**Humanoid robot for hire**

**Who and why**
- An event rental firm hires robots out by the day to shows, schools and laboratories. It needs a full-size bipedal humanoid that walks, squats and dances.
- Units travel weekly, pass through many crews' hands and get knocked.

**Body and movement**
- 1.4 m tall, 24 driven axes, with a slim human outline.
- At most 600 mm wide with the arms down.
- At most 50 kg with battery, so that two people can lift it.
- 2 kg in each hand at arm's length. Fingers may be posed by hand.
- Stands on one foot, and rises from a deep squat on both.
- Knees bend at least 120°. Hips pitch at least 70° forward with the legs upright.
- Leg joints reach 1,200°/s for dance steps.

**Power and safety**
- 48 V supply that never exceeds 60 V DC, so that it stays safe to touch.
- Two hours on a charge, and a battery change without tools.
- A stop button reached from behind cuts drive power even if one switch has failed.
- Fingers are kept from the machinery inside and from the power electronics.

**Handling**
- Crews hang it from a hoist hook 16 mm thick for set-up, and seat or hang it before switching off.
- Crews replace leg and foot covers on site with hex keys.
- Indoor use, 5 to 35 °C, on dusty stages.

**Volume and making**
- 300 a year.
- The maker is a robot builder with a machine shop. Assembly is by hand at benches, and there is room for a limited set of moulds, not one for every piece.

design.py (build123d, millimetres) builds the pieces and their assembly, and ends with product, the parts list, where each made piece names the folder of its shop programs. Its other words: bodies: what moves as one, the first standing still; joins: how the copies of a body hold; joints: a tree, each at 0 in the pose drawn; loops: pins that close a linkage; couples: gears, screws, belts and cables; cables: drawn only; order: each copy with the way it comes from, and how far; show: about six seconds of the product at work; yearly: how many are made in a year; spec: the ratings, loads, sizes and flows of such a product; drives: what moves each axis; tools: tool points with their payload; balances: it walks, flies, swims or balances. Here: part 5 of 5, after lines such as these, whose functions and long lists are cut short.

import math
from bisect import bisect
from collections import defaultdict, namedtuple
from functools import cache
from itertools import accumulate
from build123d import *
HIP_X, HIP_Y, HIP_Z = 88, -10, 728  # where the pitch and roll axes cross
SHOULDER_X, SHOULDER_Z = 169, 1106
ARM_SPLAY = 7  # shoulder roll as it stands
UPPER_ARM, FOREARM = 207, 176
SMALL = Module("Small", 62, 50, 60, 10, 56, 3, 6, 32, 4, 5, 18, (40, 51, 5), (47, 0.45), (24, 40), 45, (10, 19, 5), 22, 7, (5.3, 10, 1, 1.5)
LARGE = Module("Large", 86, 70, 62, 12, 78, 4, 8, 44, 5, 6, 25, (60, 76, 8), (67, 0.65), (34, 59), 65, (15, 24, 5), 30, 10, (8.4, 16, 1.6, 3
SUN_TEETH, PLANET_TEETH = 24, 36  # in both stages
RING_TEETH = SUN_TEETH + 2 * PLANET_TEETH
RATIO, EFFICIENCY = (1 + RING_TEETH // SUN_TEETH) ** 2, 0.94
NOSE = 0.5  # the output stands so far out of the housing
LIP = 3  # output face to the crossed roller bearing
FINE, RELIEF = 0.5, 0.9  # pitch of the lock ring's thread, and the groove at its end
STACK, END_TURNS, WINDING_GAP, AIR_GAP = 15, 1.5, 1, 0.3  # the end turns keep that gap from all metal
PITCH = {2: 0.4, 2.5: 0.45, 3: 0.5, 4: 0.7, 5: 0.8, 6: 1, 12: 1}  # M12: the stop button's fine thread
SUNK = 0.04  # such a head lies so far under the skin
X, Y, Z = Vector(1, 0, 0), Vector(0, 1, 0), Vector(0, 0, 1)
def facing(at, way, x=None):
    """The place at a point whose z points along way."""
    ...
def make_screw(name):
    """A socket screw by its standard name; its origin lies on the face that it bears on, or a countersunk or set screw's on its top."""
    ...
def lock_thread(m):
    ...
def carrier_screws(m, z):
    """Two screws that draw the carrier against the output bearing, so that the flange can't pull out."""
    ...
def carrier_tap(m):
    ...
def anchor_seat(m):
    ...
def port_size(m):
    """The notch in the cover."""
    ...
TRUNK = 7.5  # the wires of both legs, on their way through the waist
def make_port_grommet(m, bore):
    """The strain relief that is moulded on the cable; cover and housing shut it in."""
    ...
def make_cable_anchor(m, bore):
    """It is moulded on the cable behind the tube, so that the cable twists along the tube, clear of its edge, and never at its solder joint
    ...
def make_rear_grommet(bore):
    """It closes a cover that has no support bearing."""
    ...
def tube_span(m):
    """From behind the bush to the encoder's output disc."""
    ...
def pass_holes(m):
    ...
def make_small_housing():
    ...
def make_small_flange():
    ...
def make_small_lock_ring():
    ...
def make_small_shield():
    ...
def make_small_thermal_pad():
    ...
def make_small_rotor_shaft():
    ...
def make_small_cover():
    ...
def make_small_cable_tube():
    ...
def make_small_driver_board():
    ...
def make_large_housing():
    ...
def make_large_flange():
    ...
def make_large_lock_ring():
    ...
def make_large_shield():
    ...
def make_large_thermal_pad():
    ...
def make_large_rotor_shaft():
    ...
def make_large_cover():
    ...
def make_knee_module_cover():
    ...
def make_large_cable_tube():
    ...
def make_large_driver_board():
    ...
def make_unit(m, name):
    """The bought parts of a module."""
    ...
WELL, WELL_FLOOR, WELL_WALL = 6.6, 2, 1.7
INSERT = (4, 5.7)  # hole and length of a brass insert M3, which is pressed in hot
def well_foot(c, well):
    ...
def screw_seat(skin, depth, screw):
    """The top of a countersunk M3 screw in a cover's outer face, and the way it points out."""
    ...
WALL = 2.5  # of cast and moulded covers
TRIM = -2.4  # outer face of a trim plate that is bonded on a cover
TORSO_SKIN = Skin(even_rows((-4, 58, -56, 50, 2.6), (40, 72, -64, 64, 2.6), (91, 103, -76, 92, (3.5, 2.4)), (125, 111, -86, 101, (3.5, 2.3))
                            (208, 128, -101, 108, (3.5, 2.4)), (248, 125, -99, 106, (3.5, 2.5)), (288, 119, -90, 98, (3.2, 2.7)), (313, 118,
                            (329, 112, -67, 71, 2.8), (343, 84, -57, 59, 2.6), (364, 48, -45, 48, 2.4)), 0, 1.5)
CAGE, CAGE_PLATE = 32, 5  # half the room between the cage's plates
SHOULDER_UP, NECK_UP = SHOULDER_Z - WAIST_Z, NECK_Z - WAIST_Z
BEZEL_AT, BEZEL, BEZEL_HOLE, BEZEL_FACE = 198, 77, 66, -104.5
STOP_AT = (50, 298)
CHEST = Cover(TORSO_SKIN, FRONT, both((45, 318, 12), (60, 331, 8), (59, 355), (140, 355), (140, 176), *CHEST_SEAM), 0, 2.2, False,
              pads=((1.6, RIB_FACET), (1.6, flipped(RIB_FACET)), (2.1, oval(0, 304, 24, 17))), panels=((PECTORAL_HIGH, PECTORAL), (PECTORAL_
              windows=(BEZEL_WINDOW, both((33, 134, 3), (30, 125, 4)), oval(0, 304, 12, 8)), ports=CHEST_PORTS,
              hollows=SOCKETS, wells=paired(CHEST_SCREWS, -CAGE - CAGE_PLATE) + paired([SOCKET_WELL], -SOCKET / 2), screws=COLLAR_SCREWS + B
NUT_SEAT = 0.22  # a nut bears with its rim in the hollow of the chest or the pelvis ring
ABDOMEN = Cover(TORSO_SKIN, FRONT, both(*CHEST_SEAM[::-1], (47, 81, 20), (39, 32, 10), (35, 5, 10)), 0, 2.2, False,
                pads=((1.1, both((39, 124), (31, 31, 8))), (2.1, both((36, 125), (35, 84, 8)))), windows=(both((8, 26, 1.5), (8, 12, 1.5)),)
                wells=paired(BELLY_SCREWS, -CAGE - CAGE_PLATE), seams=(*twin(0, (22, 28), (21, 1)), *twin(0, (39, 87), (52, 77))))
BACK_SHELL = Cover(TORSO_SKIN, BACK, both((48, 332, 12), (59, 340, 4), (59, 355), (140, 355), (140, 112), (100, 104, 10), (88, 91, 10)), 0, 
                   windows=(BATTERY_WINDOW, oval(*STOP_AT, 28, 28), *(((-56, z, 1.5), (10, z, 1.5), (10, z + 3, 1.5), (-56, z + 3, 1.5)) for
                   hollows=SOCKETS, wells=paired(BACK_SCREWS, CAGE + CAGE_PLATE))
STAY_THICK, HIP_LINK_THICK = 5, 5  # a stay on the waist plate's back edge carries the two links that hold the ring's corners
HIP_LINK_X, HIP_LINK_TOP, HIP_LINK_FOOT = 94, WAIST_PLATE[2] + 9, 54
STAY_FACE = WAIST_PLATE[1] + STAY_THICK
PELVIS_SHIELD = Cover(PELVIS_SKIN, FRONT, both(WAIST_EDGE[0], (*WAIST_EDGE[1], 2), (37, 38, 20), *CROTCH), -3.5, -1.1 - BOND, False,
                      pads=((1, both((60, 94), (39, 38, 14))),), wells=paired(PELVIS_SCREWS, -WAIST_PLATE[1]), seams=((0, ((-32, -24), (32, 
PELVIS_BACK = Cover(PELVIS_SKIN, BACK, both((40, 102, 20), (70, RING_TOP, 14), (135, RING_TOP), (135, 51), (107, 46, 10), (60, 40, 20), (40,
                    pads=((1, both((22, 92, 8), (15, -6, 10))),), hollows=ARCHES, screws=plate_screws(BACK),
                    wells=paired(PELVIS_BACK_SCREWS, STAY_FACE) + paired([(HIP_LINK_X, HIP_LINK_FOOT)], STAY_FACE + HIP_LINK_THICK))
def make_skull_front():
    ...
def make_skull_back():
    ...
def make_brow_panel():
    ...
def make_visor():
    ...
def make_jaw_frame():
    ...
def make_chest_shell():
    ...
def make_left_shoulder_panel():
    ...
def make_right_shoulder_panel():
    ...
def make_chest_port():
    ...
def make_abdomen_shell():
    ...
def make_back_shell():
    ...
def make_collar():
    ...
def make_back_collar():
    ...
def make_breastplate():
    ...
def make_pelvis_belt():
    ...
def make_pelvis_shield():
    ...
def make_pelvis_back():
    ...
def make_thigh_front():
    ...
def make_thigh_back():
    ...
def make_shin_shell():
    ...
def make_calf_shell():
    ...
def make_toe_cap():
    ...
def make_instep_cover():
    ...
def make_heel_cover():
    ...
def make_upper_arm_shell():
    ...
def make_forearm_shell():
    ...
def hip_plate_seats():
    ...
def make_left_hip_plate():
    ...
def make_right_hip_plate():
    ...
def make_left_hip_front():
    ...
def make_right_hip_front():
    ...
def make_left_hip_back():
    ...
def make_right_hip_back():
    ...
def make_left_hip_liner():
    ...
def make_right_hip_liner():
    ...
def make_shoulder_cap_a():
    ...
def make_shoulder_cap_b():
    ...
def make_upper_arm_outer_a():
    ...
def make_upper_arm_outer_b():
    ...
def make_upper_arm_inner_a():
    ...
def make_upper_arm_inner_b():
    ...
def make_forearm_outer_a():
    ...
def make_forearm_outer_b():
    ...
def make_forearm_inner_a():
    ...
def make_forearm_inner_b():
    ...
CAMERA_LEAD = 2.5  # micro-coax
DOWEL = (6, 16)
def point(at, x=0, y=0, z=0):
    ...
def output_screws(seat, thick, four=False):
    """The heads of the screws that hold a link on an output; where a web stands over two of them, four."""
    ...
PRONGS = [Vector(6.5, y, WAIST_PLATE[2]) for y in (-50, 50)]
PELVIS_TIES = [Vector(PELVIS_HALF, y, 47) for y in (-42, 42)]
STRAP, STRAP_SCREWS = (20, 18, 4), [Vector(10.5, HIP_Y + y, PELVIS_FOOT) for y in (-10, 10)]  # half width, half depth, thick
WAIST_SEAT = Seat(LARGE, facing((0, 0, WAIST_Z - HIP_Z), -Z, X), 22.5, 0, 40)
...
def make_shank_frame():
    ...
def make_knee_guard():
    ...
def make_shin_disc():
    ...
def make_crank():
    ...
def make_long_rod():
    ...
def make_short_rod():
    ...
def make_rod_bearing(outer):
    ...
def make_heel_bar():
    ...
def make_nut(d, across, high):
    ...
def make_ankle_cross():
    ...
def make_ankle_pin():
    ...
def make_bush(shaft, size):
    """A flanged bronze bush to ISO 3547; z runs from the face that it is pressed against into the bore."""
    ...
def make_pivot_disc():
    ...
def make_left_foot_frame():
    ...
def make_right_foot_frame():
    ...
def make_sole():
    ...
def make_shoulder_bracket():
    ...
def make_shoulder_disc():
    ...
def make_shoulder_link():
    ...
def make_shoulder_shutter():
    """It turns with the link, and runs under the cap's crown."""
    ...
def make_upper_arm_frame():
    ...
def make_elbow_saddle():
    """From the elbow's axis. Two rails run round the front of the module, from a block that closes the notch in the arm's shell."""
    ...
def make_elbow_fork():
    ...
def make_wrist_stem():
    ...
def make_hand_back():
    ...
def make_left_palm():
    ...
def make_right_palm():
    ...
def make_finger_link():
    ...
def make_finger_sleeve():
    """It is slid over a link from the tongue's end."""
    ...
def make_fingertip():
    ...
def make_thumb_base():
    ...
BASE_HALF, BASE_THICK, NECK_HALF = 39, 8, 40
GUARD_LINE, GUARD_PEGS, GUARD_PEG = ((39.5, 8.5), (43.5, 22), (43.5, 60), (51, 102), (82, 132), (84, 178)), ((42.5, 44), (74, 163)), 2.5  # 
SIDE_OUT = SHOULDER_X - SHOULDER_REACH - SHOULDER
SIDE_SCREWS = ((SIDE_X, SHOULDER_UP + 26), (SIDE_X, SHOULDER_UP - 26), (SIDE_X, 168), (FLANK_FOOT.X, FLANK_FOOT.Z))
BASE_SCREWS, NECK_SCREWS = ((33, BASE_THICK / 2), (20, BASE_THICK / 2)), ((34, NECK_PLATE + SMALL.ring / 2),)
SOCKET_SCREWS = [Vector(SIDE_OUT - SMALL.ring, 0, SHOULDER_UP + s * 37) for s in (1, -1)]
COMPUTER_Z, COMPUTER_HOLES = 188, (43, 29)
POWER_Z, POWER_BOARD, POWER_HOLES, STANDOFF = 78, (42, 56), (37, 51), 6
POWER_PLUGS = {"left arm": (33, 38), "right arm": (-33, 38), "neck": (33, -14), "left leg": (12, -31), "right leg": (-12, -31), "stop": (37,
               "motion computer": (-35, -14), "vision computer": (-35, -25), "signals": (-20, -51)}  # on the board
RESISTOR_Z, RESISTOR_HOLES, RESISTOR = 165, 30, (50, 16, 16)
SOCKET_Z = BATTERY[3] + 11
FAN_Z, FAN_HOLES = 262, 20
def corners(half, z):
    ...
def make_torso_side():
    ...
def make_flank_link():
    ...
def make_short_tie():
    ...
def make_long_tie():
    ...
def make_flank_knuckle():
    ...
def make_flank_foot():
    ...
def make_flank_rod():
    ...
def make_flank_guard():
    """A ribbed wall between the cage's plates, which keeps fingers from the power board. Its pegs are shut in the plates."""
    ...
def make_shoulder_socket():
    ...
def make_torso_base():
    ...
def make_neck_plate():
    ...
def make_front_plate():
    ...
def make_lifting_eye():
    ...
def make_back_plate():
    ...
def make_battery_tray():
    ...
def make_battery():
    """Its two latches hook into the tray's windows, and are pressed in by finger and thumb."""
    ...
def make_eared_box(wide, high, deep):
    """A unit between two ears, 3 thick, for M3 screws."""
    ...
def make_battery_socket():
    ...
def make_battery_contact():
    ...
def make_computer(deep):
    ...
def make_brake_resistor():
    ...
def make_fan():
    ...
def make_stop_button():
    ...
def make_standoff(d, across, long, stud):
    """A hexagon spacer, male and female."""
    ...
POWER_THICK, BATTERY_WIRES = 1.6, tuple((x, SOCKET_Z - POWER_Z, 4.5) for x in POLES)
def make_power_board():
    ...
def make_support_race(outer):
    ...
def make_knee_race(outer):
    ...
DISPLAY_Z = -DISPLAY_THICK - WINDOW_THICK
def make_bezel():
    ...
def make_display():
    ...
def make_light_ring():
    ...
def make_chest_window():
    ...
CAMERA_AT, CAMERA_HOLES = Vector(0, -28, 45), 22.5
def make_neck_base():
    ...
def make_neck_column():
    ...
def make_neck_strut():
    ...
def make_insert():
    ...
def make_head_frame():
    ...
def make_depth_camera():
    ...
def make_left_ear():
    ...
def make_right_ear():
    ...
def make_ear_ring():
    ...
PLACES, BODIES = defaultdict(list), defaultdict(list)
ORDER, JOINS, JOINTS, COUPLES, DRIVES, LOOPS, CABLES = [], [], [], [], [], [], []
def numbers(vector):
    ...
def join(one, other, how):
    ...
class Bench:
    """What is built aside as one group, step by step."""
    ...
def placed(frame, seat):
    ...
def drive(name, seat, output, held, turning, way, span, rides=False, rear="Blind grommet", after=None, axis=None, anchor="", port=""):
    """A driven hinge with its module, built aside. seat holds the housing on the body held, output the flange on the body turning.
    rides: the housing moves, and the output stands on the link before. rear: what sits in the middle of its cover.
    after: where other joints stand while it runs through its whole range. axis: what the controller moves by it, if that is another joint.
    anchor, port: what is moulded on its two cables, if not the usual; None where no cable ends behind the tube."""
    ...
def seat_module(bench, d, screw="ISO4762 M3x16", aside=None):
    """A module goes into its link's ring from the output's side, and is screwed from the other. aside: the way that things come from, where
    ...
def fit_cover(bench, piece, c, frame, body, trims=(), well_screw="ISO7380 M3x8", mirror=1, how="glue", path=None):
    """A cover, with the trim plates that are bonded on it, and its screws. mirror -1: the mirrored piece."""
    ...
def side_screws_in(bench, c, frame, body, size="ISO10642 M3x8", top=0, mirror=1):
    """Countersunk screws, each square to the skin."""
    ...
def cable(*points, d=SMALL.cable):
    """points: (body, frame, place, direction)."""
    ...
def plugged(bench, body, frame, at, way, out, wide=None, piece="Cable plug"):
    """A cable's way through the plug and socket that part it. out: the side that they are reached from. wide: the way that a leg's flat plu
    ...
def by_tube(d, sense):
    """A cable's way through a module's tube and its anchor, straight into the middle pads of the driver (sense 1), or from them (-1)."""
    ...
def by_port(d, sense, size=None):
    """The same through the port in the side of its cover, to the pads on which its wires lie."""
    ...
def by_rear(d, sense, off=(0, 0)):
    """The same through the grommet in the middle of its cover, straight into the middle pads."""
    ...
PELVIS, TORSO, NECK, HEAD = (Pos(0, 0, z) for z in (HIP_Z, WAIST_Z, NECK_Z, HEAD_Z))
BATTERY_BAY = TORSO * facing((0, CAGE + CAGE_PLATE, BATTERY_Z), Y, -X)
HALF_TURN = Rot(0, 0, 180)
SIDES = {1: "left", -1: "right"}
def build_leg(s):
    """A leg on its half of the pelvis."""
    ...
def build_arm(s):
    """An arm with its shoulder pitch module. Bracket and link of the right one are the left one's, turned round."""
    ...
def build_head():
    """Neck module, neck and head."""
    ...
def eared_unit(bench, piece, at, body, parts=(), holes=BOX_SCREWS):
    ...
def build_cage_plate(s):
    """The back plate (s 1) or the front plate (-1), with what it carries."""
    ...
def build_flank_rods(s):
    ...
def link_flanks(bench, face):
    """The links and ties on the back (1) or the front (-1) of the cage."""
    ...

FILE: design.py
def build_chest():
    bench, light = Bench("chest"), Bench("chest light")
    shell = bench.put("Chest shell", TORSO, "torso")
    join(bench.put("Collar", TORSO, "torso", -Y, 80), shell, "glue")
    join(plate := bench.put("Breastplate", TORSO, "torso", -Y, 30), shell, "glue")
    for side, (*line, depth, _) in zip(SIDES.values(), CHEST.ports):
        p, n = screw_seat(TORSO_SKIN, depth, line)
        join(bench.put(f"{side.title()} shoulder panel", TORSO, "torso", -Y, 80), shell, "glue")
        join(bench.put("Chest port", TORSO * facing(p, n), "torso", n, 10), shell, "glue")
    side_screws_in(bench, CHEST, TORSO, "torso", "ISO10642 M3x8", TRIM)
    for p, n in (screw_seat(TORSO_SKIN, TRIM, s) for s in CHEST.screws):
        bench.put("Nut M3", TORSO * facing(p - n * (CHEST.inner - TRIM + NUT_SEAT), -n), "torso", -n, 8)
    at = TORSO * facing((0, BEZEL_FACE, BEZEL_AT), -Y, X)
    bezel = light.put("Bezel", at, "torso")
    join(display := light.put("Display", at, "torso", -Y, 15), bezel, "glue")
    join(light.put("Light ring", at, "torso", -Y, 10), bezel, "glue")
    join(light.put("Chest window", at, "torso", -Y, 10), display, "glue")
    bench.mount(light, -Y, 20)
    join(bezel, plate, "glue")
    return bench

def build_robot():
    line = Bench("robot")
    (left, left_hip), (right, right_hip) = build_leg(1), build_leg(-1)
    line.mount(left)
    line.mount(right, -X, 60)
    line.screw("ISO4762 M5x35", [point(PELVIS, *p) for p in PELVIS_TIES], X, "pelvis")
    line.put("Pelvis strap", PELVIS, "pelvis", -Z, 10)
    line.screw("ISO10642 M5x12", [point(PELVIS, *(p - Z * STRAP[2])) for p in either_side(STRAP_SCREWS)], -Z, "pelvis")
    deck = Bench("waist")
    waist = drive("waist", seat := placed(PELVIS, WAIST_SEAT), seat, "pelvis", "torso", Z, (-230, 90), rear="Waist grommet", anchor="Trunk anchor", port="Branch port grommet")
    deck.put("Waist plate", PELVIS, "pelvis")
    seat_module(deck, waist)
    eared_unit(deck, "Inertial sensor", PELVIS * facing(IMU_AT, -Y, X), "pelvis")
    deck.put("Hip stay", PELVIS * facing(Y * STAY_FACE, -Y, X), "pelvis", Y, 15)
    deck.screw("ISO7380 M4x12", [point(PELVIS, x, STAY_FACE, z) for x, z in STAY_SCREWS], Y, "pelvis")
    for s in SIDES:
        deck.put("Hip link", link := PELVIS * facing((s * HIP_LINK_X, STAY_FACE + HIP_LINK_THICK, 0), -Y, X), "pelvis", Y, 15)
        deck.screw("ISO10642 M5x12", [point(link, y=HIP_LINK_TOP)], Y, "pelvis")
    line.mount(deck, Z, 40)
    line.screw("ISO4762 M6x25", [point(PELVIS, *(p + Z * LARGE.ring)) for p in either_side(PRONGS)], Z, "pelvis")
    for s, hip in ((1, left_hip), (-1, right_hip)):
        def run(*points):
            return [("pelvis", PELVIS, p, way) for p, way in points]

        cable(*by_rear(waist, -1, (s * 3.2, 0)), *run(((s * 5, 16, 23.5), Y), ((s * 7, 38, 23.5), Y), ((s * 7, 50, 11), -Z)), *plugged(line, "pelvis", PELVIS, (s * 7, 24, -1), -Y, Y, Z),
              *run(((s * 5, -3, 0), -Y), ((s * 18, HIP_Y, 0), X * s)), *by_tube(hip, 1), d=LARGE.cable)
    cable(*by_port(waist, -1, SMALL.cable), *run(((35, -40, 45), -Y), ((20, -63, 47), -X), ((7, -63, IMU_AT.Z - 5.5), Z)))
    line.put("Torso base", TORSO, "torso", Z, 15)
    line.screw("ISO7380 M5x16", output_screws(seat, BASE_THICK), Z, "torso")

    def cage_screws_in(bench, s, screws):
        bench.screw("ISO7380 M4x12", [point(TORSO, i * x, s * (CAGE + CAGE_PLATE), z) for x, z in screws for i in SIDES], Y * s, "torso")

    cage = build_cage_plate(1)
    for s, frame in ((1, TORSO), (-1, TORSO * HALF_TURN)):
        flank = Bench(f"{SIDES[s]} flank")
        flank.put("Torso side", frame, "torso")
        flank.put("Shoulder socket", frame * facing((SIDE_OUT, 0, SHOULDER_UP), X, Z), "torso", X * s, 10)
        flank.screw("ISO4762 M3x16", [point(frame, *p) for p in SOCKET_SCREWS], X * -s, "torso")
        cage.put("Flank guard", frame, "torso", path=[-Y * GUARD_PEG, X * s * 70])
        cage.mount(flank, -Y, 90)
        cage.mount(build_flank_rods(s), -Y, 80)
    cage.put("Neck plate", TORSO, "torso", -Y, 30)
    cage_screws_in(cage, 1, SIDE_SCREWS + NECK_SCREWS)
    link_flanks(cage, 1)
    line.mount(cage, Y, 80)
    cage_screws_in(line, 1, BASE_SCREWS)
    arms, (head, neck, camera_lead) = {s: build_arm(s) for s in SIDES}, build_head()
    for bench, d in (*arms.values(), (head, neck)):
        seat_module(line, d._replace(bench=bench), aside=-Y * 90)
    wire_torso(line, waist, {s: d for s, (_, d) in arms.items()}, neck, camera_lead)
    line.mount(build_cage_plate(-1), -Y, 60)
    cage_screws_in(line, -1, SIDE_SCREWS + NECK_SCREWS + BASE_SCREWS)
    link_flanks(line, -1)

    front = Bench("pelvis front")
    belt = front.put("Pelvis belt", PELVIS, "pelvis")
    join(front.put("Pelvis shield", PELVIS, "pelvis", -Y, 40), belt, "glue")
    line.mount(front, -Y, 130)
    line.screw("ISO7380 M3x8", [point(PELVIS, *well_foot(PELVIS_SHIELD, w) - Y * WELL_FLOOR) for w in PELVIS_SHIELD.wells], -Y, "pelvis")
    fit_cover(line, "Pelvis back", PELVIS_BACK, PELVIS, "pelvis")
    for s, side in SIDES.items():
        line.put(f"{side.title()} hip plate", PELVIS, "pelvis", X * s, 30)
        for p, n in ((Vector(s * v.X, v.Y, v.Z) for v in seat) for seat in hip_plate_seats()):
            line.screw("ISO10642 M3x10", [point(PELVIS, *(p - n * SUNK))], n, "pelvis")
            line.put("Nut M3", PELVIS * facing(p - n * (WALL - TRIM + NUT_SEAT), -n), "pelvis", path=[-n * 30, Z * 42, -Y * 110])
    fit_cover(line, "Abdomen shell", ABDOMEN, TORSO, "torso")
    line.mount(build_chest(), -Y, 130)
    line.screw("ISO7380 M3x6", [point(TORSO, *well_foot(CHEST, w) - Y * WELL_FLOOR) for w in CHEST.wells], -Y, "torso")
    fit_cover(line, "Back shell", BACK_SHELL, TORSO, "torso", [("Back collar", 1)], "ISO7380 M3x6")
    join(line.put("Battery", BATTERY_BAY, "torso", Y, 80), "Battery tray-1", "snap")
    ORDER.extend(line.steps)


def wire_torso(line, waist, shoulders, neck, camera_lead):
    def run(*points):
        return [("torso", TORSO, p, way) for p, way in points]

    def outlet(name):
        x, y = POWER_PLUGS[name]
        return (x, CAGE - STANDOFF - POWER_THICK, POWER_Z + y), -Y

    for x, _, _ in BATTERY_WIRES:
        cable(*run(((x, CAGE + CAGE_PLATE, SOCKET_Z), -Y), ((x, CAGE - STANDOFF, SOCKET_Z), -Y)), d=4.1)
    cable(*run(((0, 0, BASE_THICK), -Z)), *by_tube(waist, 1), d=TRUNK)
    for s, side in SIDES.items():
        cable(*run(outlet(f"{side} leg"), ((s * 10, 7, 46), (0, -1, -0.2)), ((s * 5, -6, 29), (-s * 0.3, 0.1, -1)), ((0, 0, BASE_THICK), -Z)), d=LARGE.cable)
        cable(*run(outlet(f"{side} arm"), ((s * 56, 6, 142), Z)), *plugged(line, "torso", TORSO, (s * 69.5, 0, 224), Z, -Y), *by_port(shoulders[s], 1))
    cable(*run(outlet("neck"), ((40, -2, 92), (0.2, 0, 1)), ((55, 16, 146), Z)), *plugged(line, "torso", TORSO, (54, 12, 224), Z, -Y), *run(((38, 0, 264.5), -X)), *by_port(neck, 1))
    cable(*run(outlet("stop"), ((46, 10, 100), (0.4, 0, 1)), ((56, 26, 146), Z), ((55, 20, 280), Z), ((STOP_AT[0], CAGE, STOP_AT[1]), Y)), d=3)
    cable(*run(outlet("resistor"), ((18, -14, 46), (0, -1, 0.7)), ((20, -44, 84), Z), ((38, -50, 146), (0.3, 0, 1)), ((RESISTOR[0] / 2, -47, RESISTOR_Z), -X)))
    cable(*run(outlet("motion computer"), ((-38, 2, 90), Z), ((-24, 8, 124), Z), ((-24, 20, 150), Z)))
    cable(*run(outlet("vision computer"), ((-30, -6, 85), Z), ((-30, -16, 150), Z)))
    cable(*run(outlet("signals"), ((-24, -4, 56), Z), ((-12, 4, 124), Z), ((-12, 20, 150), Z)))
    cable(*run(((-50, 20, 200), -X), ((-62, 4, 200), -Y), ((-50, -14, 200), X)))
    beside = pass_holes(SMALL)[1]
    cable(*run(((-40, -16, 226), Z)), *plugged(line, "torso", TORSO, (-22, -6, 244), (1, 0.4, 0.1), -Y, piece="Camera plug"), *by_rear(neck, 1, (beside.X, beside.Y)),
          ("torso", neck.seat.at, (-1, 0, tube_span(SMALL)[1] - 3), -Z), ("head", NECK, (0, 0, 0), Z), ("head", HEAD, (0, 0, -8), Z), *camera_lead, ("head", HEAD, CAMERA_AT, -Y), d=CAMERA_LEAD)
    cable(*run(((-14, -16, 150), -Z), ((-10, -22, 104), -Z), ((-6, -40, 60), (0, -0.6, -0.8)), ((0, -46, 27), -Z)), d=3)
    cable(*run(((0, -24, 150), -Z), ((6, -24, 108), -Z), ((6, -35, 96), -Y), ((2, -44, 115), Z)), d=3)
    for x, z, end, way in ((1, 190, (0, BEZEL_FACE - DISPLAY_Z, BEZEL_AT), -Y), (-1, 216, (-25, -42, FAN_Z), X), (1, 216, (12, -43, 304), -X)):
        cable(*run(((x * 50, -22, z), X * x), ((x * 66, -34.5, z), -Y), ((x * 46, -56, (z + end[2]) / 2), (-x, 0, (end[2] - z) / 30)), (end, way)), d=3)


# ---------------------------------------------------------------- Parts list
PIECES = {}


def made(name, material, finish, **words):
    PIECES[name] = {"folder": name.lower().replace(" ", "_"), "material": material, "finish": finish, **words}


def bought(name, what, finish, grams, material="steel", **words):
    PIECES[name] = {"bought": what, "finish": finish, "material": material, "grams": grams, **words}


def thread(male, d, pitch, start, end):
    return {"male": male, "d": d, "pitch": pitch, "from": numbers(start), "to": numbers(end)}


for m, ball, grams in ((SMALL, "6800", (95, 50, 35, 75, 3, 9, 20)), (LARGE, "6802", (215, 105, 55, 165, 6, 32, 70))):
    lock = (lock_thread(m), FINE, Z * NOSE, Z * LIP)
    motor = f"frameless outer-rotor brushless motor, stator {m.stator[1]} x {STACK}, 48 V, {m.peak / RATIO / EFFICIENCY:.1f} Nm peak, {RATIO * m.rpm} rpm, with thermistor"
    gears = f"hollow two-stage planetary reducer {m.gear[0]}, module {m.gear[1]}, teeth {SUN_TEETH}/{PLANET_TEETH}/{RING_TEETH}, {RATIO}:1, {m.peak} Nm peak"
    rollers = "sealed crossed roller bearing {} x {} x {}".format(*m.bearing)
    encoder = f"dual inductive absolute encoder {m.encoder}, 3.3 V, SPI, with flat lead"
    made(f"{m.name} housing", "aluminium 6061-T6", "#1c1c1e anodised aluminium", threads=[thread(False, *lock)])
    made(f"{m.name} lock ring", "aluminium 6061-T6", "#1c1c1e anodised aluminium", threads=[thread(True, *lock)])
    made(f"{m.name} cover", "aluminium 6061-T6", "#1c1c1e anodised aluminium")
    made(f"{m.name} flange", "stainless steel 303", "blackened steel")
    made(f"{m.name} shield", "aluminium 6061-T6", "anodised aluminium")
    made(f"{m.name} thermal pad", "silicone", "grey plastic")
    made(f"{m.name} rotor shaft", "stainless steel 303", "stainless steel")
    made(f"{m.name} cable tube", "stainless steel 304", "stainless steel")
    made(f"{m.name} driver board", "FR4", "green")
    bought(f"{m.name} stator", motor, "copper", grams[0])
    bought(f"{m.name} rotor", motor, "nickel", grams[1])
    for part, weight in zip(("ring gear", "planet carrier", "sun gear"), grams[2:5]):
        bought(f"{m.name} {part}", gears, "steel", weight)
    PIECES[f"{m.name} planet carrier"]["threads"] = [thread(False, m.screw, PITCH[m.screw], p, p + Z * carrier_tap(m)) for p in carrier_screws(m, LIP + m.bearing[2])]
    for part, weight in zip(("inner", "outer"), grams[5:]):
        bought(f"{m.name} output bearing {part}", rollers, "steel", weight)
        PIECES[f"{m.name} rotor bearing {part}"] = {"bought": f"BEARING {ball}"}
    for part in ("board", "rotor disc", "output disc"):
        bought(f"{m.name} encoder {part}", encoder, "green", 1, "FR4")
    PIECES[f"{m.name} tube bush"] = {"bought": f"NYLON M{int(m.bush[0])}"}
    bought(f"{m.name} port grommet", f"moulded strain relief for a {m.cable} cable, in a notch of {port_size(m)}", "black rubber", 0.2, "rubber")
    bought(f"{m.name} cable anchor", f"moulded strain relief for a {m.cable} cable, in a seat of {anchor_seat(m)}", "black rubber", 1, "rubber")
bought("Branch port grommet", f"moulded strain relief for a {SMALL.cable} cable, in a notch of {port_size(LARGE)}", "black rubber", 0.3, "rubber")
bought("Blind port grommet", f"rubber blanking grommet for a notch of {port_size(SMALL)}", "black rubber", 0.2, "rubber")
bought("Trunk anchor", f"moulded strain relief for a {TRUNK} cable, in a seat of {anchor_seat(LARGE)}", "black rubber", 1.5, "rubber")

SILVER, GRAPHITE, BLACK = "#b4b5b8 aluminium", "#2b2b2d plastic", "#1c1c1e paint"
BLACK_ANODISED, SILVER_PAINT, AMBER = "#1c1c1e anodised aluminium", "#b4b5b8 metallic paint", "#f07818 plastic"
for name in ("Left pelvis half", "Right pelvis half", "Hip block", "Hip yoke", "Thigh fork", "Shank frame", "Left foot frame", "Right foot frame", "Torso side", "Flank link", "Shoulder bracket", "Shoulder link",
             "Upper arm frame", "Elbow fork", "Wrist stem", "Left palm", "Right palm", "Finger link", "Fingertip", "Head frame"):
    made(name, "aluminium A356", BLACK)
for name in ("Breastplate", "Thigh front", "Thigh back", "Shin shell", "Calf shell", "Knee guard", "Toe cap", "Instep cover", "Heel cover", "Thumb base",
             *(f"{side} {name}" for side in ("Left", "Right") for name in ("hip plate", "hip front", "hip back", "ear")),
             *(f"{name} {hand}" for name in ("Shoulder cap", "Upper arm outer", "Upper arm inner", "Forearm outer", "Forearm inner") for hand in "AB")):
    made(name, "aluminium A356", SILVER)
for name in ("Skull front", "Skull back", "Brow panel", "Chest shell", "Abdomen shell", "Back shell", "Pelvis belt", "Pelvis shield", "Pelvis back", "Upper arm shell", "Forearm shell"):
    made(name, "PC-ABS", GRAPHITE)
for name in ("Left hip liner", "Right hip liner", "Left hip ball", "Right hip ball", "Flank guard", "Left shoulder panel", "Right shoulder panel", "Elbow saddle", "Hand back"):
    made(name, "PA12", GRAPHITE)
for name in ("Shoulder shutter", "Finger sleeve"):
    made(name, "PA12", SILVER_PAINT)
for name in ("Jaw frame", "Collar", "Back collar"):
    made(name, "PC-ABS", SILVER_PAINT)
for name in ("Waist plate", "Pelvis strap", "Long rod", "Short rod", "Torso base", "Neck plate", "Front plate", "Back plate", "Hip disc", "Knee disc", "Elbow disc", "Shin disc", "Pivot disc", "Shoulder socket", "Shoulder disc", "Bezel", "Chest port",
             "Neck base", "Neck column", "Neck strut", "Hip cheek", "Hip stay", "Hip link", "Flank knuckle", "Flank rod", "Flank foot", "Short tie", "Long tie"):
    made(name, "aluminium 6061-T6", BLACK_ANODISED)
made("Wrist disc", "aluminium 6061-T6", "#b4b5b8 anodised aluminium", folder="pivot_disc")
made("Lifting eye", "stainless steel 316", "stainless steel")
made("Hip axle", "stainless steel 303", "blackened steel")
made("Battery tray", "aluminium 5052-H32", "aluminium")
made("Ankle cross", "stainless steel 316", "blackened steel")
for name in ("Knee pin", "Arm pin", "Ankle pin"):
    made(name, "stainless steel 303", "stainless steel")
for name in ("Crank", "Heel bar", "Left hip gear", "Right hip gear", "Hip pinion"):
    made(name, "alloy steel 42CrMo4", "blackened steel")
made("Visor", "PC", "#050506 plastic")
made("Chest window", "acrylic", "#050506 plastic")
made("Light ring", "acrylic", AMBER)
made("Ear ring", "acrylic", AMBER)
made("Sole", "rubber", "black rubber")
made("Power board", "FR4", "green")
made("Knee module cover", "aluminium 6061-T6", BLACK_ANODISED)

for part, weight in (("inner", 1), ("outer", 2)):
    bought(f"Support bearing {part}", "ball bearing 6701-2RS, 12 x 18 x 4", "steel", weight)
    PIECES[f"Knee bearing {part}"] = {"bought": "BEARING 6803"}
bought("Bush", "flanged bronze bush ISO 3547, 12 x 14 x 10", "bronze", 5, "bronze")
bought("Hip bush", f"flanged bronze bush ISO 3547, {HIP_JOURNAL} x {HIP_BUSH[0]} x {HIP_BUSH[1]}", "bronze", 13, "bronze")
bought("Hip sleeve", f"hardened and ground inner ring {HIP_SPIGOT} x {HIP_JOURNAL} x {SLEEVE_LONG}", "steel", 11)
for part, weight in (("inner", 7), ("outer", 7)):
    bought(f"Rod bearing {part}", f"maintenance-free spherical plain bearing ISO 12240-1 G, {JOURNAL} x {BALL_RING} x {BALL_WIDE}, tilt 21 degrees", "steel", weight)
PIECES["Nut M3"] = {"bought": "ISO4032 M3"}
bought("Standoff", "hex spacer M3 x 6, male and female", "brass", 1.2, "brass", threads=[thread(True, 3, 0.5, Z * 0, Z * -4.5), thread(False, 3, 0.5, Z * 1, Z * STANDOFF)])
bought("Driver spacer", "hex spacer M2 x 5, male and female", "brass", 0.4, "brass", threads=[thread(True, 2, 0.4, Z * 0, Z * -5), thread(False, 2, 0.4, Z * 1, Z * 5)])
bought("Rear grommet", "rubber cable grommet 18 x 10", "black rubber", 0.8, "rubber")
bought("Waist grommet", "rubber cable grommet 18 x 13", "black rubber", 0.6, "rubber")
bought("Blind grommet", "rubber blanking grommet 18", "black rubber", 1.2, "rubber")
bought("Cable plug", "keyed in-line plug and socket, 2 + 2 poles, 60 V 15 A, 30 A peak", "black plastic", 2, "PA66")
bought("Leg plug", "keyed in-line plug and socket, 2 + 2 poles, 60 V 40 A, 80 A peak", "black plastic", 8, "PA66")
bought("Camera plug", "keyed in-line plug and socket for micro-coax USB 3", "black plastic", 2, "PA66")
bought("Threaded insert", "heat-set brass insert M3 x {1}, for a hole of {0}".format(*INSERT), "brass", 0.3, "brass", threads=[thread(False, 3, 0.5, Z * 0, Z * INSERT[1])])
bought("Brake resistor", "aluminium-housed wirewound resistor 2.2 ohm 50 W, pulse 500 J", "aluminium", 30, "aluminium")
PIECES["Dowel"] = {"bought": "ISO2338 {}x{}".format(*DOWEL)}
bought("Battery", "quick-release lithium-ion battery 13S 46.8 V 10 Ah, 80 A, with protection board, fuse, thermistor and switch", GRAPHITE, 3200, "PC-ABS")
bought("Battery socket", "keyed two-pin battery socket 60 V 80 A", "black plastic", 7, "PA66")
bought("Battery contact", PIECES["Battery socket"]["bought"], "brass", 1.6, "brass")
for name, what, weight in (("Motion computer", "four-core x86 computer 12 V 15 W with 5 CAN ports, digital and analogue inputs and outputs, and wireless", 300), ("Vision computer", "AI computer 100 TOPS 16 GB, 12 V 25 W", 380)):
    bought(name, what, BLACK_ANODISED, weight, "aluminium", threads=[thread(False, 3, 0.5, (x, y, 0), (x, y, 7)) for x, y in corners(COMPUTER_HOLES, 0)])
bought("Depth camera", "stereo depth camera 90 x 25 x 25, USB 5 V 3 W", "black plastic", 75, "aluminium", threads=[thread(False, 3, 0.5, (x, 0, 0), (x, 0, 5.5)) for x in (-CAMERA_HOLES, CAMERA_HOLES)])
bought("Waist camera", "time-of-flight depth camera, USB 5 V 2 W", "black plastic", 14, "ABS")
bought("Speaker", "boxed speaker 4 ohm 3 W", "black plastic", 16, "ABS")
bought("Microphone array", "microphone array, USB 5 V", "black plastic", 5, "ABS")
bought("Inertial sensor", "nine-axis inertial sensor, CAN, 9 to 60 V", BLACK_ANODISED, 14, "aluminium")
bought("Fan", "fan 50 x 10, 12 V 1 W", "black plastic", 18, "ABS")
bought("Display", "round touch display 58 with LED ring, USB 5 V 1 W", "black plastic", 28, "glass")
bought("Stop button", "emergency stop button M12, latching, two opening contacts 60 V 1 A", "red plastic", 25, "PA66", threads=[thread(True, 12, 1, Z * 0, Z * -CAGE_PLATE)])


if __name__ == "__main__":
    build_robot()
    assembly = Compound(children=[
        *[at * make_small_housing() for at in PLACES["Small housing"]],  # Small housing
        *[at * make_small_lock_ring() for at in PLACES["Small lock ring"]],  # Small lock ring
        *[at * make_small_cover() for at in PLACES["Small cover"]],  # Small cover
        *[at * make_small_flange() for at in PLACES["Small flange"]],  # Small flange
        *[at * make_small_shield() for at in PLACES["Small shield"]],  # Small shield
        *[at * make_small_thermal_pad() for at in PLACES["Small thermal pad"]],  # Small thermal pad
        *[at * make_small_rotor_shaft() for at in PLACES["Small rotor shaft"]],  # Small rotor shaft
        *[at * make_small_cable_tube() for at in PLACES["Small cable tube"]],  # Small cable tube
        *[at * make_small_driver_board() for at in PLACES["Small driver board"]],  # Small driver board
        *[at * make_unit(SMALL, "stator") for at in PLACES["Small stator"]],  # Small stator
        *[at * make_unit(SMALL, "rotor") for at in PLACES["Small rotor"]],  # Small rotor
        *[at * make_unit(SMALL, "ring gear") for at in PLACES["Small ring gear"]],  # Small ring gear
        *[at * make_unit(SMALL, "planet carrier") for at in PLACES["Small planet carrier"]],  # Small planet carrier
        *[at * make_unit(SMALL, "sun gear") for at in PLACES["Small sun gear"]],  # Small sun gear
        *[at * make_unit(SMALL, "output bearing inner") for at in PLACES["Small output bearing inner"]],  # Small output bearing inner
        *[at * make_unit(SMALL, "rotor bearing inner") for at in PLACES["Small rotor bearing inner"]],  # Small rotor bearing inner
        *[at * make_unit(SMALL, "output bearing outer") for at in PLACES["Small output bearing outer"]],  # Small output bearing outer
        *[at * make_unit(SMALL, "rotor bearing outer") for at in PLACES["Small rotor bearing outer"]],  # Small rotor bearing outer
        *[at * make_unit(SMALL, "encoder board") for at in PLACES["Small encoder board"]],  # Small encoder board
        *[at * make_unit(SMALL, "encoder rotor disc") for at in PLACES["Small encoder rotor disc"]],  # Small encoder rotor disc
        *[at * make_unit(SMALL, "encoder output disc") for at in PLACES["Small encoder output disc"]],  # Small encoder output disc
        *[at * make_cable_anchor(SMALL, SMALL.cable) for at in PLACES["Small cable anchor"]],  # Small cable anchor
        *[at * make_unit(SMALL, "tube bush") for at in PLACES["Small tube bush"]],  # Small tube bush
        *[at * make_port_grommet(SMALL, SMALL.cable) for at in PLACES["Small port grommet"]],  # Small port grommet
        *[at * make_large_housing() for at in PLACES["Large housing"]],  # Large housing
        *[at * make_large_lock_ring() for at in PLACES["Large lock ring"]],  # Large lock ring
        *[at * make_large_cover() for at in PLACES["Large cover"]],  # Large cover
        *[at * make_knee_module_cover() for at in PLACES["Knee module cover"]],  # Knee module cover
        *[at * make_large_flange() for at in PLACES["Large flange"]],  # Large flange
        *[at * make_large_shield() for at in PLACES["Large shield"]],  # Large shield
        *[at * make_large_thermal_pad() for at in PLACES["Large thermal pad"]],  # Large thermal pad
        *[at * make_large_rotor_shaft() for at in PLACES["Large rotor shaft"]],  # Large rotor shaft
        *[at * make_large_cable_tube() for at in PLACES["Large cable tube"]],  # Large cable tube
        *[at * make_large_driver_board() for at in PLACES["Large driver board"]],  # Large driver board
        *[at * make_unit(LARGE, "stator") for at in PLACES["Large stator"]],  # Large stator
        *[at * make_unit(LARGE, "rotor") for at in PLACES["Large rotor"]],  # Large rotor
        *[at * make_unit(LARGE, "ring gear") for at in PLACES["Large ring gear"]],  # Large ring gear
        *[at * make_unit(LARGE, "planet carrier") for at in PLACES["Large planet carrier"]],  # Large planet carrier
        *[at * make_unit(LARGE, "sun gear") for at in PLACES["Large sun gear"]],  # Large sun gear
        *[at * make_unit(LARGE, "output bearing inner") for at in PLACES["Large output bearing inner"]],  # Large output bearing inner
        *[at * make_unit(LARGE, "rotor bearing inner") for at in PLACES["Large rotor bearing inner"]],  # Large rotor bearing inner
        *[at * make_unit(LARGE, "output bearing outer") for at in PLACES["Large output bearing outer"]],  # Large output bearing outer
        *[at * make_unit(LARGE, "rotor bearing outer") for at in PLACES["Large rotor bearing outer"]],  # Large rotor bearing outer
        *[at * make_unit(LARGE, "encoder board") for at in PLACES["Large encoder board"]],  # Large encoder board
        *[at * make_unit(LARGE, "encoder rotor disc") for at in PLACES["Large encoder rotor disc"]],  # Large encoder rotor disc
        *[at * make_unit(LARGE, "encoder output disc") for at in PLACES["Large encoder output disc"]],  # Large encoder output disc
        *[at * make_cable_anchor(LARGE, LARGE.cable) for at in PLACES["Large cable anchor"]],  # Large cable anchor
        *[at * make_unit(LARGE, "tube bush") for at in PLACES["Large tube bush"]],  # Large tube bush
        *[at * make_port_grommet(LARGE, LARGE.cable) for at in PLACES["Large port grommet"]],  # Large port grommet
        *[at * make_port_grommet(LARGE, SMALL.cable) for at in PLACES["Branch port grommet"]],  # Branch port grommet
        *[at * make_port_grommet(SMALL, 0) for at in PLACES["Blind port grommet"]],  # Blind port grommet
        *[at * make_cable_anchor(LARGE, TRUNK) for at in PLACES["Trunk anchor"]],  # Trunk anchor
        *[at * make_left_pelvis_half() for at in PLACES["Left pelvis half"]],  # Left pelvis half
        *[at * make_right_pelvis_half() for at in PLACES["Right pelvis half"]],  # Right pelvis half
        *[at * make_hip_block() for at in PLACES["Hip block"]],  # Hip block
        *[at * make_left_hip_gear() for at in PLACES["Left hip gear"]],  # Left hip gear
        *[at * make_right_hip_gear() for at in PLACES["Right hip gear"]],  # Right hip gear
        *[at * make_hip_pinion() for at in PLACES["Hip pinion"]],  # Hip pinion
        *[at * make_hip_cheek() for at in PLACES["Hip cheek"]],  # Hip cheek
        *[at * make_left_hip_ball() for at in PLACES["Left hip ball"]],  # Left hip ball
        *[at * make_right_hip_ball() for at in PLACES["Right hip ball"]],  # Right hip ball
        *[at * make_hip_stay() for at in PLACES["Hip stay"]],  # Hip stay
        *[at * make_hip_link() for at in PLACES["Hip link"]],  # Hip link
        *[at * make_left_hip_plate() for at in PLACES["Left hip plate"]],  # Left hip plate
        *[at * make_right_hip_plate() for at in PLACES["Right hip plate"]],  # Right hip plate
        *[at * make_hip_yoke() for at in PLACES["Hip yoke"]],  # Hip yoke
        *[at * make_thigh_fork() for at in PLACES["Thigh fork"]],  # Thigh fork
        *[at * make_shank_frame() for at in PLACES["Shank frame"]],  # Shank frame
        *[at * make_crank() for at in PLACES["Crank"]],  # Crank
        *[at * make_left_foot_frame() for at in PLACES["Left foot frame"]],  # Left foot frame
        *[at * make_right_foot_frame() for at in PLACES["Right foot frame"]],  # Right foot frame
        *[at * make_torso_side() for at in PLACES["Torso side"]],  # Torso side
        *[at * make_flank_link() for at in PLACES["Flank link"]],  # Flank link
        *[at * make_flank_knuckle() for at in PLACES["Flank knuckle"]],  # Flank knuckle
        *[at * make_flank_rod() for at in PLACES["Flank rod"]],  # Flank rod
        *[at * make_flank_foot() for at in PLACES["Flank foot"]],  # Flank foot
        *[at * make_short_tie() for at in PLACES["Short tie"]],  # Short tie
        *[at * make_long_tie() for at in PLACES["Long tie"]],  # Long tie
        *[at * make_flank_guard() for at in PLACES["Flank guard"]],  # Flank guard
        *[at * make_shoulder_bracket() for at in PLACES["Shoulder bracket"]],  # Shoulder bracket
        *[at * make_shoulder_link() for at in PLACES["Shoulder link"]],  # Shoulder link
        *[at * make_shoulder_shutter() for at in PLACES["Shoulder shutter"]],  # Shoulder shutter
        *[at * make_shoulder_disc() for at in PLACES["Shoulder disc"]],  # Shoulder disc
        *[at * make_elbow_saddle() for at in PLACES["Elbow saddle"]],  # Elbow saddle
        *[at * make_upper_arm_frame() for at in PLACES["Upper arm frame"]],  # Upper arm frame
        *[at * make_elbow_fork() for at in PLACES["Elbow fork"]],  # Elbow fork
        *[at * make_wrist_stem() for at in PLACES["Wrist stem"]],  # Wrist stem
        *[at * make_left_palm() for at in PLACES["Left palm"]],  # Left palm
        *[at * make_right_palm() for at in PLACES["Right palm"]],  # Right palm
        *[at * make_fingertip() for at in PLACES["Fingertip"]],  # Fingertip
        *[at * make_finger_sleeve() for at in PLACES["Finger sleeve"]],  # Finger sleeve
        *[at * make_hand_back() for at in PLACES["Hand back"]],  # Hand back
        *[at * make_head_frame() for at in PLACES["Head frame"]],  # Head frame
        *[at * make_breastplate() for at in PLACES["Breastplate"]],  # Breastplate
        *[at * make_thigh_front() for at in PLACES["Thigh front"]],  # Thigh front
        *[at * make_thigh_back() for at in PLACES["Thigh back"]],  # Thigh back
        *[at * make_shin_shell() for at in PLACES["Shin shell"]],  # Shin shell
        *[at * make_calf_shell() for at in PLACES["Calf shell"]],  # Calf shell
        *[at * make_knee_guard() for at in PLACES["Knee guard"]],  # Knee guard
        *[at * make_toe_cap() for at in PLACES["Toe cap"]],  # Toe cap
        *[at * make_instep_cover() for at in PLACES["Instep cover"]],  # Instep cover
        *[at * make_heel_cover() for at in PLACES["Heel cover"]],  # Heel cover
        *[at * make_finger_link() for at in PLACES["Finger link"]],  # Finger link
        *[at * make_thumb_base() for at in PLACES["Thumb base"]],  # Thumb base
        *[at * make_left_hip_front() for at in PLACES["Left hip front"]],  # Left hip front
        *[at * make_left_hip_back() for at in PLACES["Left hip back"]],  # Left hip back
        *[at * make_left_ear() for at in PLACES["Left ear"]],  # Left ear
        *[at * make_right_hip_front() for at in PLACES["Right hip front"]],  # Right hip front
        *[at * make_right_hip_back() for at in PLACES["Right hip back"]],  # Right hip back
        *[at * make_right_ear() for at in PLACES["Right ear"]],  # Right ear
        *[at * make_shoulder_cap_a() for at in PLACES["Shoulder cap A"]],  # Shoulder cap A
        *[at * make_shoulder_cap_b() for at in PLACES["Shoulder cap B"]],  # Shoulder cap B
        *[at * make_upper_arm_outer_a() for at in PLACES["Upper arm outer A"]],  # Upper arm outer A
        *[at * make_upper_arm_outer_b() for at in PLACES["Upper arm outer B"]],  # Upper arm outer B
        *[at * make_upper_arm_inner_a() for at in PLACES["Upper arm inner A"]],  # Upper arm inner A
        *[at * make_upper_arm_inner_b() for at in PLACES["Upper arm inner B"]],  # Upper arm inner B
        *[at * make_forearm_outer_a() for at in PLACES["Forearm outer A"]],  # Forearm outer A
        *[at * make_forearm_outer_b() for at in PLACES["Forearm outer B"]],  # Forearm outer B
        *[at * make_forearm_inner_a() for at in PLACES["Forearm inner A"]],  # Forearm inner A
        *[at * make_forearm_inner_b() for at in PLACES["Forearm inner B"]],  # Forearm inner B
        *[at * make_skull_front() for at in PLACES["Skull front"]],  # Skull front
        *[at * make_skull_back() for at in PLACES["Skull back"]],  # Skull back
        *[at * make_brow_panel() for at in PLACES["Brow panel"]],  # Brow panel

        *[at * make_chest_shell() for at in PLACES["Chest shell"]],  # Chest shell
        *[at * make_left_shoulder_panel() for at in PLACES["Left shoulder panel"]],  # Left shoulder panel
        *[at * make_right_shoulder_panel() for at in PLACES["Right shoulder panel"]],  # Right shoulder panel
        *[at * make_chest_port() for at in PLACES["Chest port"]],  # Chest port
        *[at * make_abdomen_shell() for at in PLACES["Abdomen shell"]],  # Abdomen shell
        *[at * make_back_shell() for at in PLACES["Back shell"]],  # Back shell
        *[at * make_pelvis_back() for at in PLACES["Pelvis back"]],  # Pelvis back
        *[at * make_upper_arm_shell() for at in PLACES["Upper arm shell"]],  # Upper arm shell
        *[at * make_forearm_shell() for at in PLACES["Forearm shell"]],  # Forearm shell
        *[at * make_left_hip_liner() for at in PLACES["Left hip liner"]],  # Left hip liner
        *[at * make_right_hip_liner() for at in PLACES["Right hip liner"]],  # Right hip liner
        *[at * make_jaw_frame() for at in PLACES["Jaw frame"]],  # Jaw frame
        *[at * make_collar() for at in PLACES["Collar"]],  # Collar
        *[at * make_back_collar() for at in PLACES["Back collar"]],  # Back collar
        *[at * make_pelvis_shield() for at in PLACES["Pelvis shield"]],  # Pelvis shield
        *[at * make_waist_plate() for at in PLACES["Waist plate"]],  # Waist plate
        *[at * make_pelvis_strap() for at in PLACES["Pelvis strap"]],  # Pelvis strap
        *[at * make_torso_base() for at in PLACES["Torso base"]],  # Torso base
        *[at * make_neck_plate() for at in PLACES["Neck plate"]],  # Neck plate
        *[at * make_front_plate() for at in PLACES["Front plate"]],  # Front plate
        *[at * make_back_plate() for at in PLACES["Back plate"]],  # Back plate
        *[at * make_hip_disc() for at in PLACES["Hip disc"]],  # Hip disc
        *[at * make_knee_disc() for at in PLACES["Knee disc"]],  # Knee disc
        *[at * make_elbow_disc() for at in PLACES["Elbow disc"]],  # Elbow disc
        *[at * make_shin_disc() for at in PLACES["Shin disc"]],  # Shin disc
        *[at * make_pivot_disc() for at in PLACES["Pivot disc"]],  # Pivot disc
        *[at * make_shoulder_socket() for at in PLACES["Shoulder socket"]],  # Shoulder socket
        *[at * make_bezel() for at in PLACES["Bezel"]],  # Bezel
        *[at * make_neck_base() for at in PLACES["Neck base"]],  # Neck base
        *[at * make_neck_column() for at in PLACES["Neck column"]],  # Neck column
        *[at * make_neck_strut() for at in PLACES["Neck strut"]],  # Neck strut
        *[at * make_hip_axle() for at in PLACES["Hip axle"]],  # Hip axle
        *[at * make_battery_tray() for at in PLACES["Battery tray"]],  # Battery tray
        *[at * make_ankle_cross() for at in PLACES["Ankle cross"]],  # Ankle cross
        *[at * make_knee_pin() for at in PLACES["Knee pin"]],  # Knee pin
        *[at * make_arm_pin() for at in PLACES["Arm pin"]],  # Arm pin
        *[at * make_ankle_pin() for at in PLACES["Ankle pin"]],  # Ankle pin
        *[at * make_long_rod() for at in PLACES["Long rod"]],  # Long rod
        *[at * make_short_rod() for at in PLACES["Short rod"]],  # Short rod
        *[at * make_heel_bar() for at in PLACES["Heel bar"]],  # Heel bar
        *[at * make_visor() for at in PLACES["Visor"]],  # Visor
        *[at * make_chest_window() for at in PLACES["Chest window"]],  # Chest window
        *[at * make_light_ring() for at in PLACES["Light ring"]],  # Light ring
        *[at * make_ear_ring() for at in PLACES["Ear ring"]],  # Ear ring
        *[at * make_sole() for at in PLACES["Sole"]],  # Sole
        *[at * make_power_board() for at in PLACES["Power board"]],  # Power board
        *[at * make_support_race(False) for at in PLACES["Support bearing inner"]],  # Support bearing inner
        *[at * make_support_race(True) for at in PLACES["Support bearing outer"]],  # Support bearing outer
        *[at * make_knee_race(False) for at in PLACES["Knee bearing inner"]],  # Knee bearing inner
        *[at * make_knee_race(True) for at in PLACES["Knee bearing outer"]],  # Knee bearing outer
        *[at * make_bush(PIVOT, BUSH) for at in PLACES["Bush"]],  # Bush
        *[at * make_bush(HIP_JOURNAL, HIP_BUSH) for at in PLACES["Hip bush"]],  # Hip bush
        *[at * make_hip_sleeve() for at in PLACES["Hip sleeve"]],  # Hip sleeve
        *[at * make_rod_bearing(True) for at in PLACES["Rod bearing outer"]],  # Rod bearing outer
        *[at * make_rod_bearing(False) for at in PLACES["Rod bearing inner"]],  # Rod bearing inner
        *[at * make_nut(3, 5.5, 2.4) for at in PLACES["Nut M3"]],  # Nut M3
        *[at * make_standoff(3, 5.5, STANDOFF, 4.5) for at in PLACES["Standoff"]],  # Standoff
        *[at * make_standoff(2, 3.5, 5, 5) for at in PLACES["Driver spacer"]],  # Driver spacer
        *[at * make_rear_grommet(10) for at in PLACES["Rear grommet"]],  # Rear grommet
        *[at * make_rear_grommet(13) for at in PLACES["Waist grommet"]],  # Waist grommet
        *[at * make_rear_grommet(0) for at in PLACES["Blind grommet"]],  # Blind grommet
        *[at * make_plug(SMALL.cable) for at in PLACES["Cable plug"]],  # Cable plug
        *[at * make_plug(CAMERA_LEAD) for at in PLACES["Camera plug"]],  # Camera plug
        *[at * make_insert() for at in PLACES["Threaded insert"]],  # Threaded insert
        *[at * make_lifting_eye() for at in PLACES["Lifting eye"]],  # Lifting eye
        *[at * make_brake_resistor() for at in PLACES["Brake resistor"]],  # Brake resistor
        *[at * make_pelvis_belt() for at in PLACES["Pelvis belt"]],  # Pelvis belt
        *[at * make_pivot_disc() for at in PLACES["Wrist disc"]],  # Wrist disc
        *[at * make_leg_plug() for at in PLACES["Leg plug"]],  # Leg plug
        *[at * make_dowel() for at in PLACES["Dowel"]],  # Dowel
        *[at * make_battery() for at in PLACES["Battery"]],  # Battery
        *[at * make_battery_socket() for at in PLACES["Battery socket"]],  # Battery socket
        *[at * make_battery_contact() for at in PLACES["Battery contact"]],  # Battery contact
        *[at * make_computer(22) for at in PLACES["Motion computer"]],  # Motion computer
        *[at * make_computer(34) for at in PLACES["Vision computer"]],  # Vision computer
        *[at * make_depth_camera() for at in PLACES["Depth camera"]],  # Depth camera
        *[at * make_eared_box(24, 16, 18) for at in PLACES["Waist camera"]],  # Waist camera
        *[at * make_eared_box(24, 30, 12) for at in PLACES["Speaker"]],  # Speaker
        *[at * make_eared_box(24, 12, 10) for at in PLACES["Microphone array"]],  # Microphone array
        *[at * make_eared_box(22, 11, 10) for at in PLACES["Inertial sensor"]],  # Inertial sensor
        *[at * make_fan() for at in PLACES["Fan"]],  # Fan
        *[at * make_display() for at in PLACES["Display"]],  # Display
        *[at * make_stop_button() for at in PLACES["Stop button"]],  # Stop button
        *[at * make_screw("ISO10642 M3x10") for at in PLACES["Screw ISO10642 M3x10"]],  # Screw ISO10642 M3x10
        *[at * make_screw("ISO10642 M3x8") for at in PLACES["Screw ISO10642 M3x8"]],  # Screw ISO10642 M3x8
        *[at * make_screw("ISO10642 M4x12") for at in PLACES["Screw ISO10642 M4x12"]],  # Screw ISO10642 M4x12
        *[at * make_screw("ISO10642 M4x14") for at in PLACES["Screw ISO10642 M4x14"]],  # Screw ISO10642 M4x14
        *[at * make_screw("ISO10642 M5x12") for at in PLACES["Screw ISO10642 M5x12"]],  # Screw ISO10642 M5x12
        *[at * make_screw("ISO10642 M5x16") for at in PLACES["Screw ISO10642 M5x16"]],  # Screw ISO10642 M5x16
        *[at * make_screw("ISO10642 M6x20") for at in PLACES["Screw ISO10642 M6x20"]],  # Screw ISO10642 M6x20
        *[at * make_screw("ISO4026 M3x5") for at in PLACES["Screw ISO4026 M3x5"]],  # Screw ISO4026 M3x5
        *[at * make_screw("ISO4762 M2x5") for at in PLACES["Screw ISO4762 M2x5"]],  # Screw ISO4762 M2x5
        *[at * make_screw("ISO4762 M3x10") for at in PLACES["Screw ISO4762 M3x10"]],  # Screw ISO4762 M3x10
        *[at * make_screw("ISO4762 M3x14") for at in PLACES["Screw ISO4762 M3x14"]],  # Screw ISO4762 M3x14
        *[at * make_screw("ISO4762 M3x16") for at in PLACES["Screw ISO4762 M3x16"]],  # Screw ISO4762 M3x16
        *[at * make_screw("ISO4762 M3x35") for at in PLACES["Screw ISO4762 M3x35"]],  # Screw ISO4762 M3x35
        *[at * make_screw("ISO4762 M4x20") for at in PLACES["Screw ISO4762 M4x20"]],  # Screw ISO4762 M4x20
        *[at * make_screw("ISO4762 M5x35") for at in PLACES["Screw ISO4762 M5x35"]],  # Screw ISO4762 M5x35
        *[at * make_screw("ISO4762 M6x20") for at in PLACES["Screw ISO4762 M6x20"]],  # Screw ISO4762 M6x20
        *[at * make_screw("ISO4762 M6x25") for at in PLACES["Screw ISO4762 M6x25"]],  # Screw ISO4762 M6x25
        *[at * make_screw("ISO7380 M3x10") for at in PLACES["Screw ISO7380 M3x10"]],  # Screw ISO7380 M3x10
        *[at * make_screw("ISO7380 M3x16") for at in PLACES["Screw ISO7380 M3x16"]],  # Screw ISO7380 M3x16
        *[at * make_screw("ISO7380 M3x6") for at in PLACES["Screw ISO7380 M3x6"]],  # Screw ISO7380 M3x6
        *[at * make_screw("ISO7380 M3x8") for at in PLACES["Screw ISO7380 M3x8"]],  # Screw ISO7380 M3x8
        *[at * make_screw("ISO7380 M4x12") for at in PLACES["Screw ISO7380 M4x12"]],  # Screw ISO7380 M4x12
        *[at * make_screw("ISO7380 M4x14") for at in PLACES["Screw ISO7380 M4x14"]],  # Screw ISO7380 M4x14
        *[at * make_screw("ISO7380 M4x8") for at in PLACES["Screw ISO7380 M4x8"]],  # Screw ISO7380 M4x8
        *[at * make_screw("ISO7380 M5x10") for at in PLACES["Screw ISO7380 M5x10"]],  # Screw ISO7380 M5x10
        *[at * make_screw("ISO7380 M5x14") for at in PLACES["Screw ISO7380 M5x14"]],  # Screw ISO7380 M5x14
        *[at * make_screw("ISO7380 M5x16") for at in PLACES["Screw ISO7380 M5x16"]],  # Screw ISO7380 M5x16
        *[at * make_screw("ISO7380 M5x20") for at in PLACES["Screw ISO7380 M5x20"]],  # Screw ISO7380 M5x20
        *[at * make_screw("ISO7380 M5x25") for at in PLACES["Screw ISO7380 M5x25"]],  # Screw ISO7380 M5x25
        *[at * make_screw("ISO7380 M5x8") for at in PLACES["Screw ISO7380 M5x8"]],  # Screw ISO7380 M5x8
    ])

# Rails
#   48 V (39 to 54.6): battery, 80 A fuse -> battery socket -> two copper pins -> power board.
#   48 V drives: behind two switches in series. Each contact of the stop button resets the latch of one. The motion computer arms them in turn and reads both back, so it finds one that has failed shut.
#   Braking charges the battery; from 58 V the board's chopper switches the brake resistor in (26 A, 1.5 kW).
#   Each chain is two PTFE wires and a CAN pair in a braided sleeve, which bend singly; it is listed as one round cable
#   It has its own fuse, CAN bus and keyed plug on the power board, and a plug between each two modules, whose contacts are housed once the lead is threaded:
#     each leg, fuse 40 A, 80 A for a second, 4 mm2 (2.9 across): hip pitch -> hip roll -> hip yaw -> knee; from the knee's driver, fuse 15 A, 1 mm2: lower crank -> upper crank
#       Both legs' wires pass the waist's tube in one sleeve. The left leg's are soldered to the waist's driver, whose branch feeds the inertial sensor; the right leg's pass that board.
#     each arm, fuse 15 A, 30 A for a second, 1 mm2 (1.6 across): shoulder pitch -> shoulder roll -> arm twist -> elbow -> forearm twist
#     neck, fuse 10 A, 1 mm2
#   A joint at rest draws only its losses from the rail, however great its torque. The controller shares out the power: 3.8 kW to a leg, 1.4 kW to an arm, and the battery's 3.8 kW to all.
#   Each module's driver feeds its own three phases (large 86 A, small 39 A peak), and reads its thermistor and both discs of its encoder. There are no brakes: stopped, the robot hangs by its lifting eye.
#   12 V, 5 A, always on, from the power board's converter: motion computer (with the five CAN buses), vision computer; Ethernet between them.
#   From the vision computer: USB 5 V to both cameras, microphones and display; 12 V to the fan; 3 W to the speaker.
product = {
    "name": "Humanoid robot",
    "yearly": 300,
    "pieces": {**PIECES, **{name: {"bought": name[6:], "finish": "blackened steel"} for name in PLACES if name.startswith("Screw")}},
    "bodies": {"pelvis": BODIES["pelvis"], **BODIES},
    "joins": JOINS,  # glue in a module or on a pin is a retaining compound; all screws and lock rings have threadlocker, which isn't listed
    # No joint has a stop: the controller keeps the ranges, and the limbs off each other and off the pelvis ring. A hip pitches from -78 to 62 with the leg upright, to -90 with it spread by 22,
    # and through its whole range with it spread level. It rolls from -15 to 105 with the leg a little forward, and on to 130 with it raised above the level.
    # An ankle has its whole roll up to 30 degrees of pitch. An arm that is held forward rolls 18 degrees inward until it meets the chest.
    "joints": JOINTS,
    "loops": LOOPS,
    "couples": COUPLES,
    "drives": DRIVES,  # each ankle axis is moved by both cranks together, and is listed with one of the two motors
    "tools": [{"on": f"{side.title()} palm-1", "at": numbers(point(Pos(s * SHOULDER_X, 0, SHOULDER_Z) * Rot(0, -s * ARM_SPLAY, 0), z=-UPPER_ARM - FOREARM - 60)), "payload_kg": 2} for s, side in SIDES.items()],
    "balances": True,
    "cables": CABLES,
    "order": ORDER,
    "show": [
        {"move": {"left hip pitch": -45, "left knee": 70, "left ankle pitch": -20, "right hip pitch": 12, "right ankle pitch": -12, "left shoulder pitch": 25, "right shoulder pitch": -35,
                  "left elbow": -30, "right elbow": -60, "waist": 10}, "seconds": 1.1},
        {"move": {"left hip pitch": 12, "left knee": 0, "left ankle pitch": -12, "right hip pitch": -45, "right knee": 90, "right ankle pitch": -20, "left shoulder pitch": -35, "right shoulder pitch": 25,
                  "left elbow": -60, "right elbow": -30, "waist": -10}, "seconds": 1.3},
        {"move": {"left hip pitch": 0, "left ankle pitch": 0, "right hip pitch": 0, "right knee": 0, "right ankle pitch": 0, "left hip roll": 6, "right hip roll": 6, "left ankle roll": 6, "right ankle roll": 6,
                  "left hip yaw": 15, "right hip yaw": 15, "left shoulder pitch": -70, "left shoulder roll": 10, "left forearm twist": 80, "left elbow": -20, "right shoulder pitch": 0, "right shoulder roll": 75,
                  "right arm twist": 90, "right elbow": -100, "right forearm twist": -60, "waist": -30, "neck": 35}, "seconds": 1.5},
        {"move": {"right elbow": -55, "left arm twist": 25, "waist": 20, "neck": -35}, "seconds": 1},
        {"move": {**{f"{side} {name}": 0 for side in SIDES.values() for name in ("hip roll", "hip yaw", "ankle roll", "shoulder pitch", "shoulder roll", "arm twist", "elbow", "forearm twist")},
                  "waist": 0, "neck": 0}, "seconds": 1.3},
    ],
    "spec": {"size": [None, None, 1400], "grams": 43000, "volts": 48, "run_hours": 2},
}
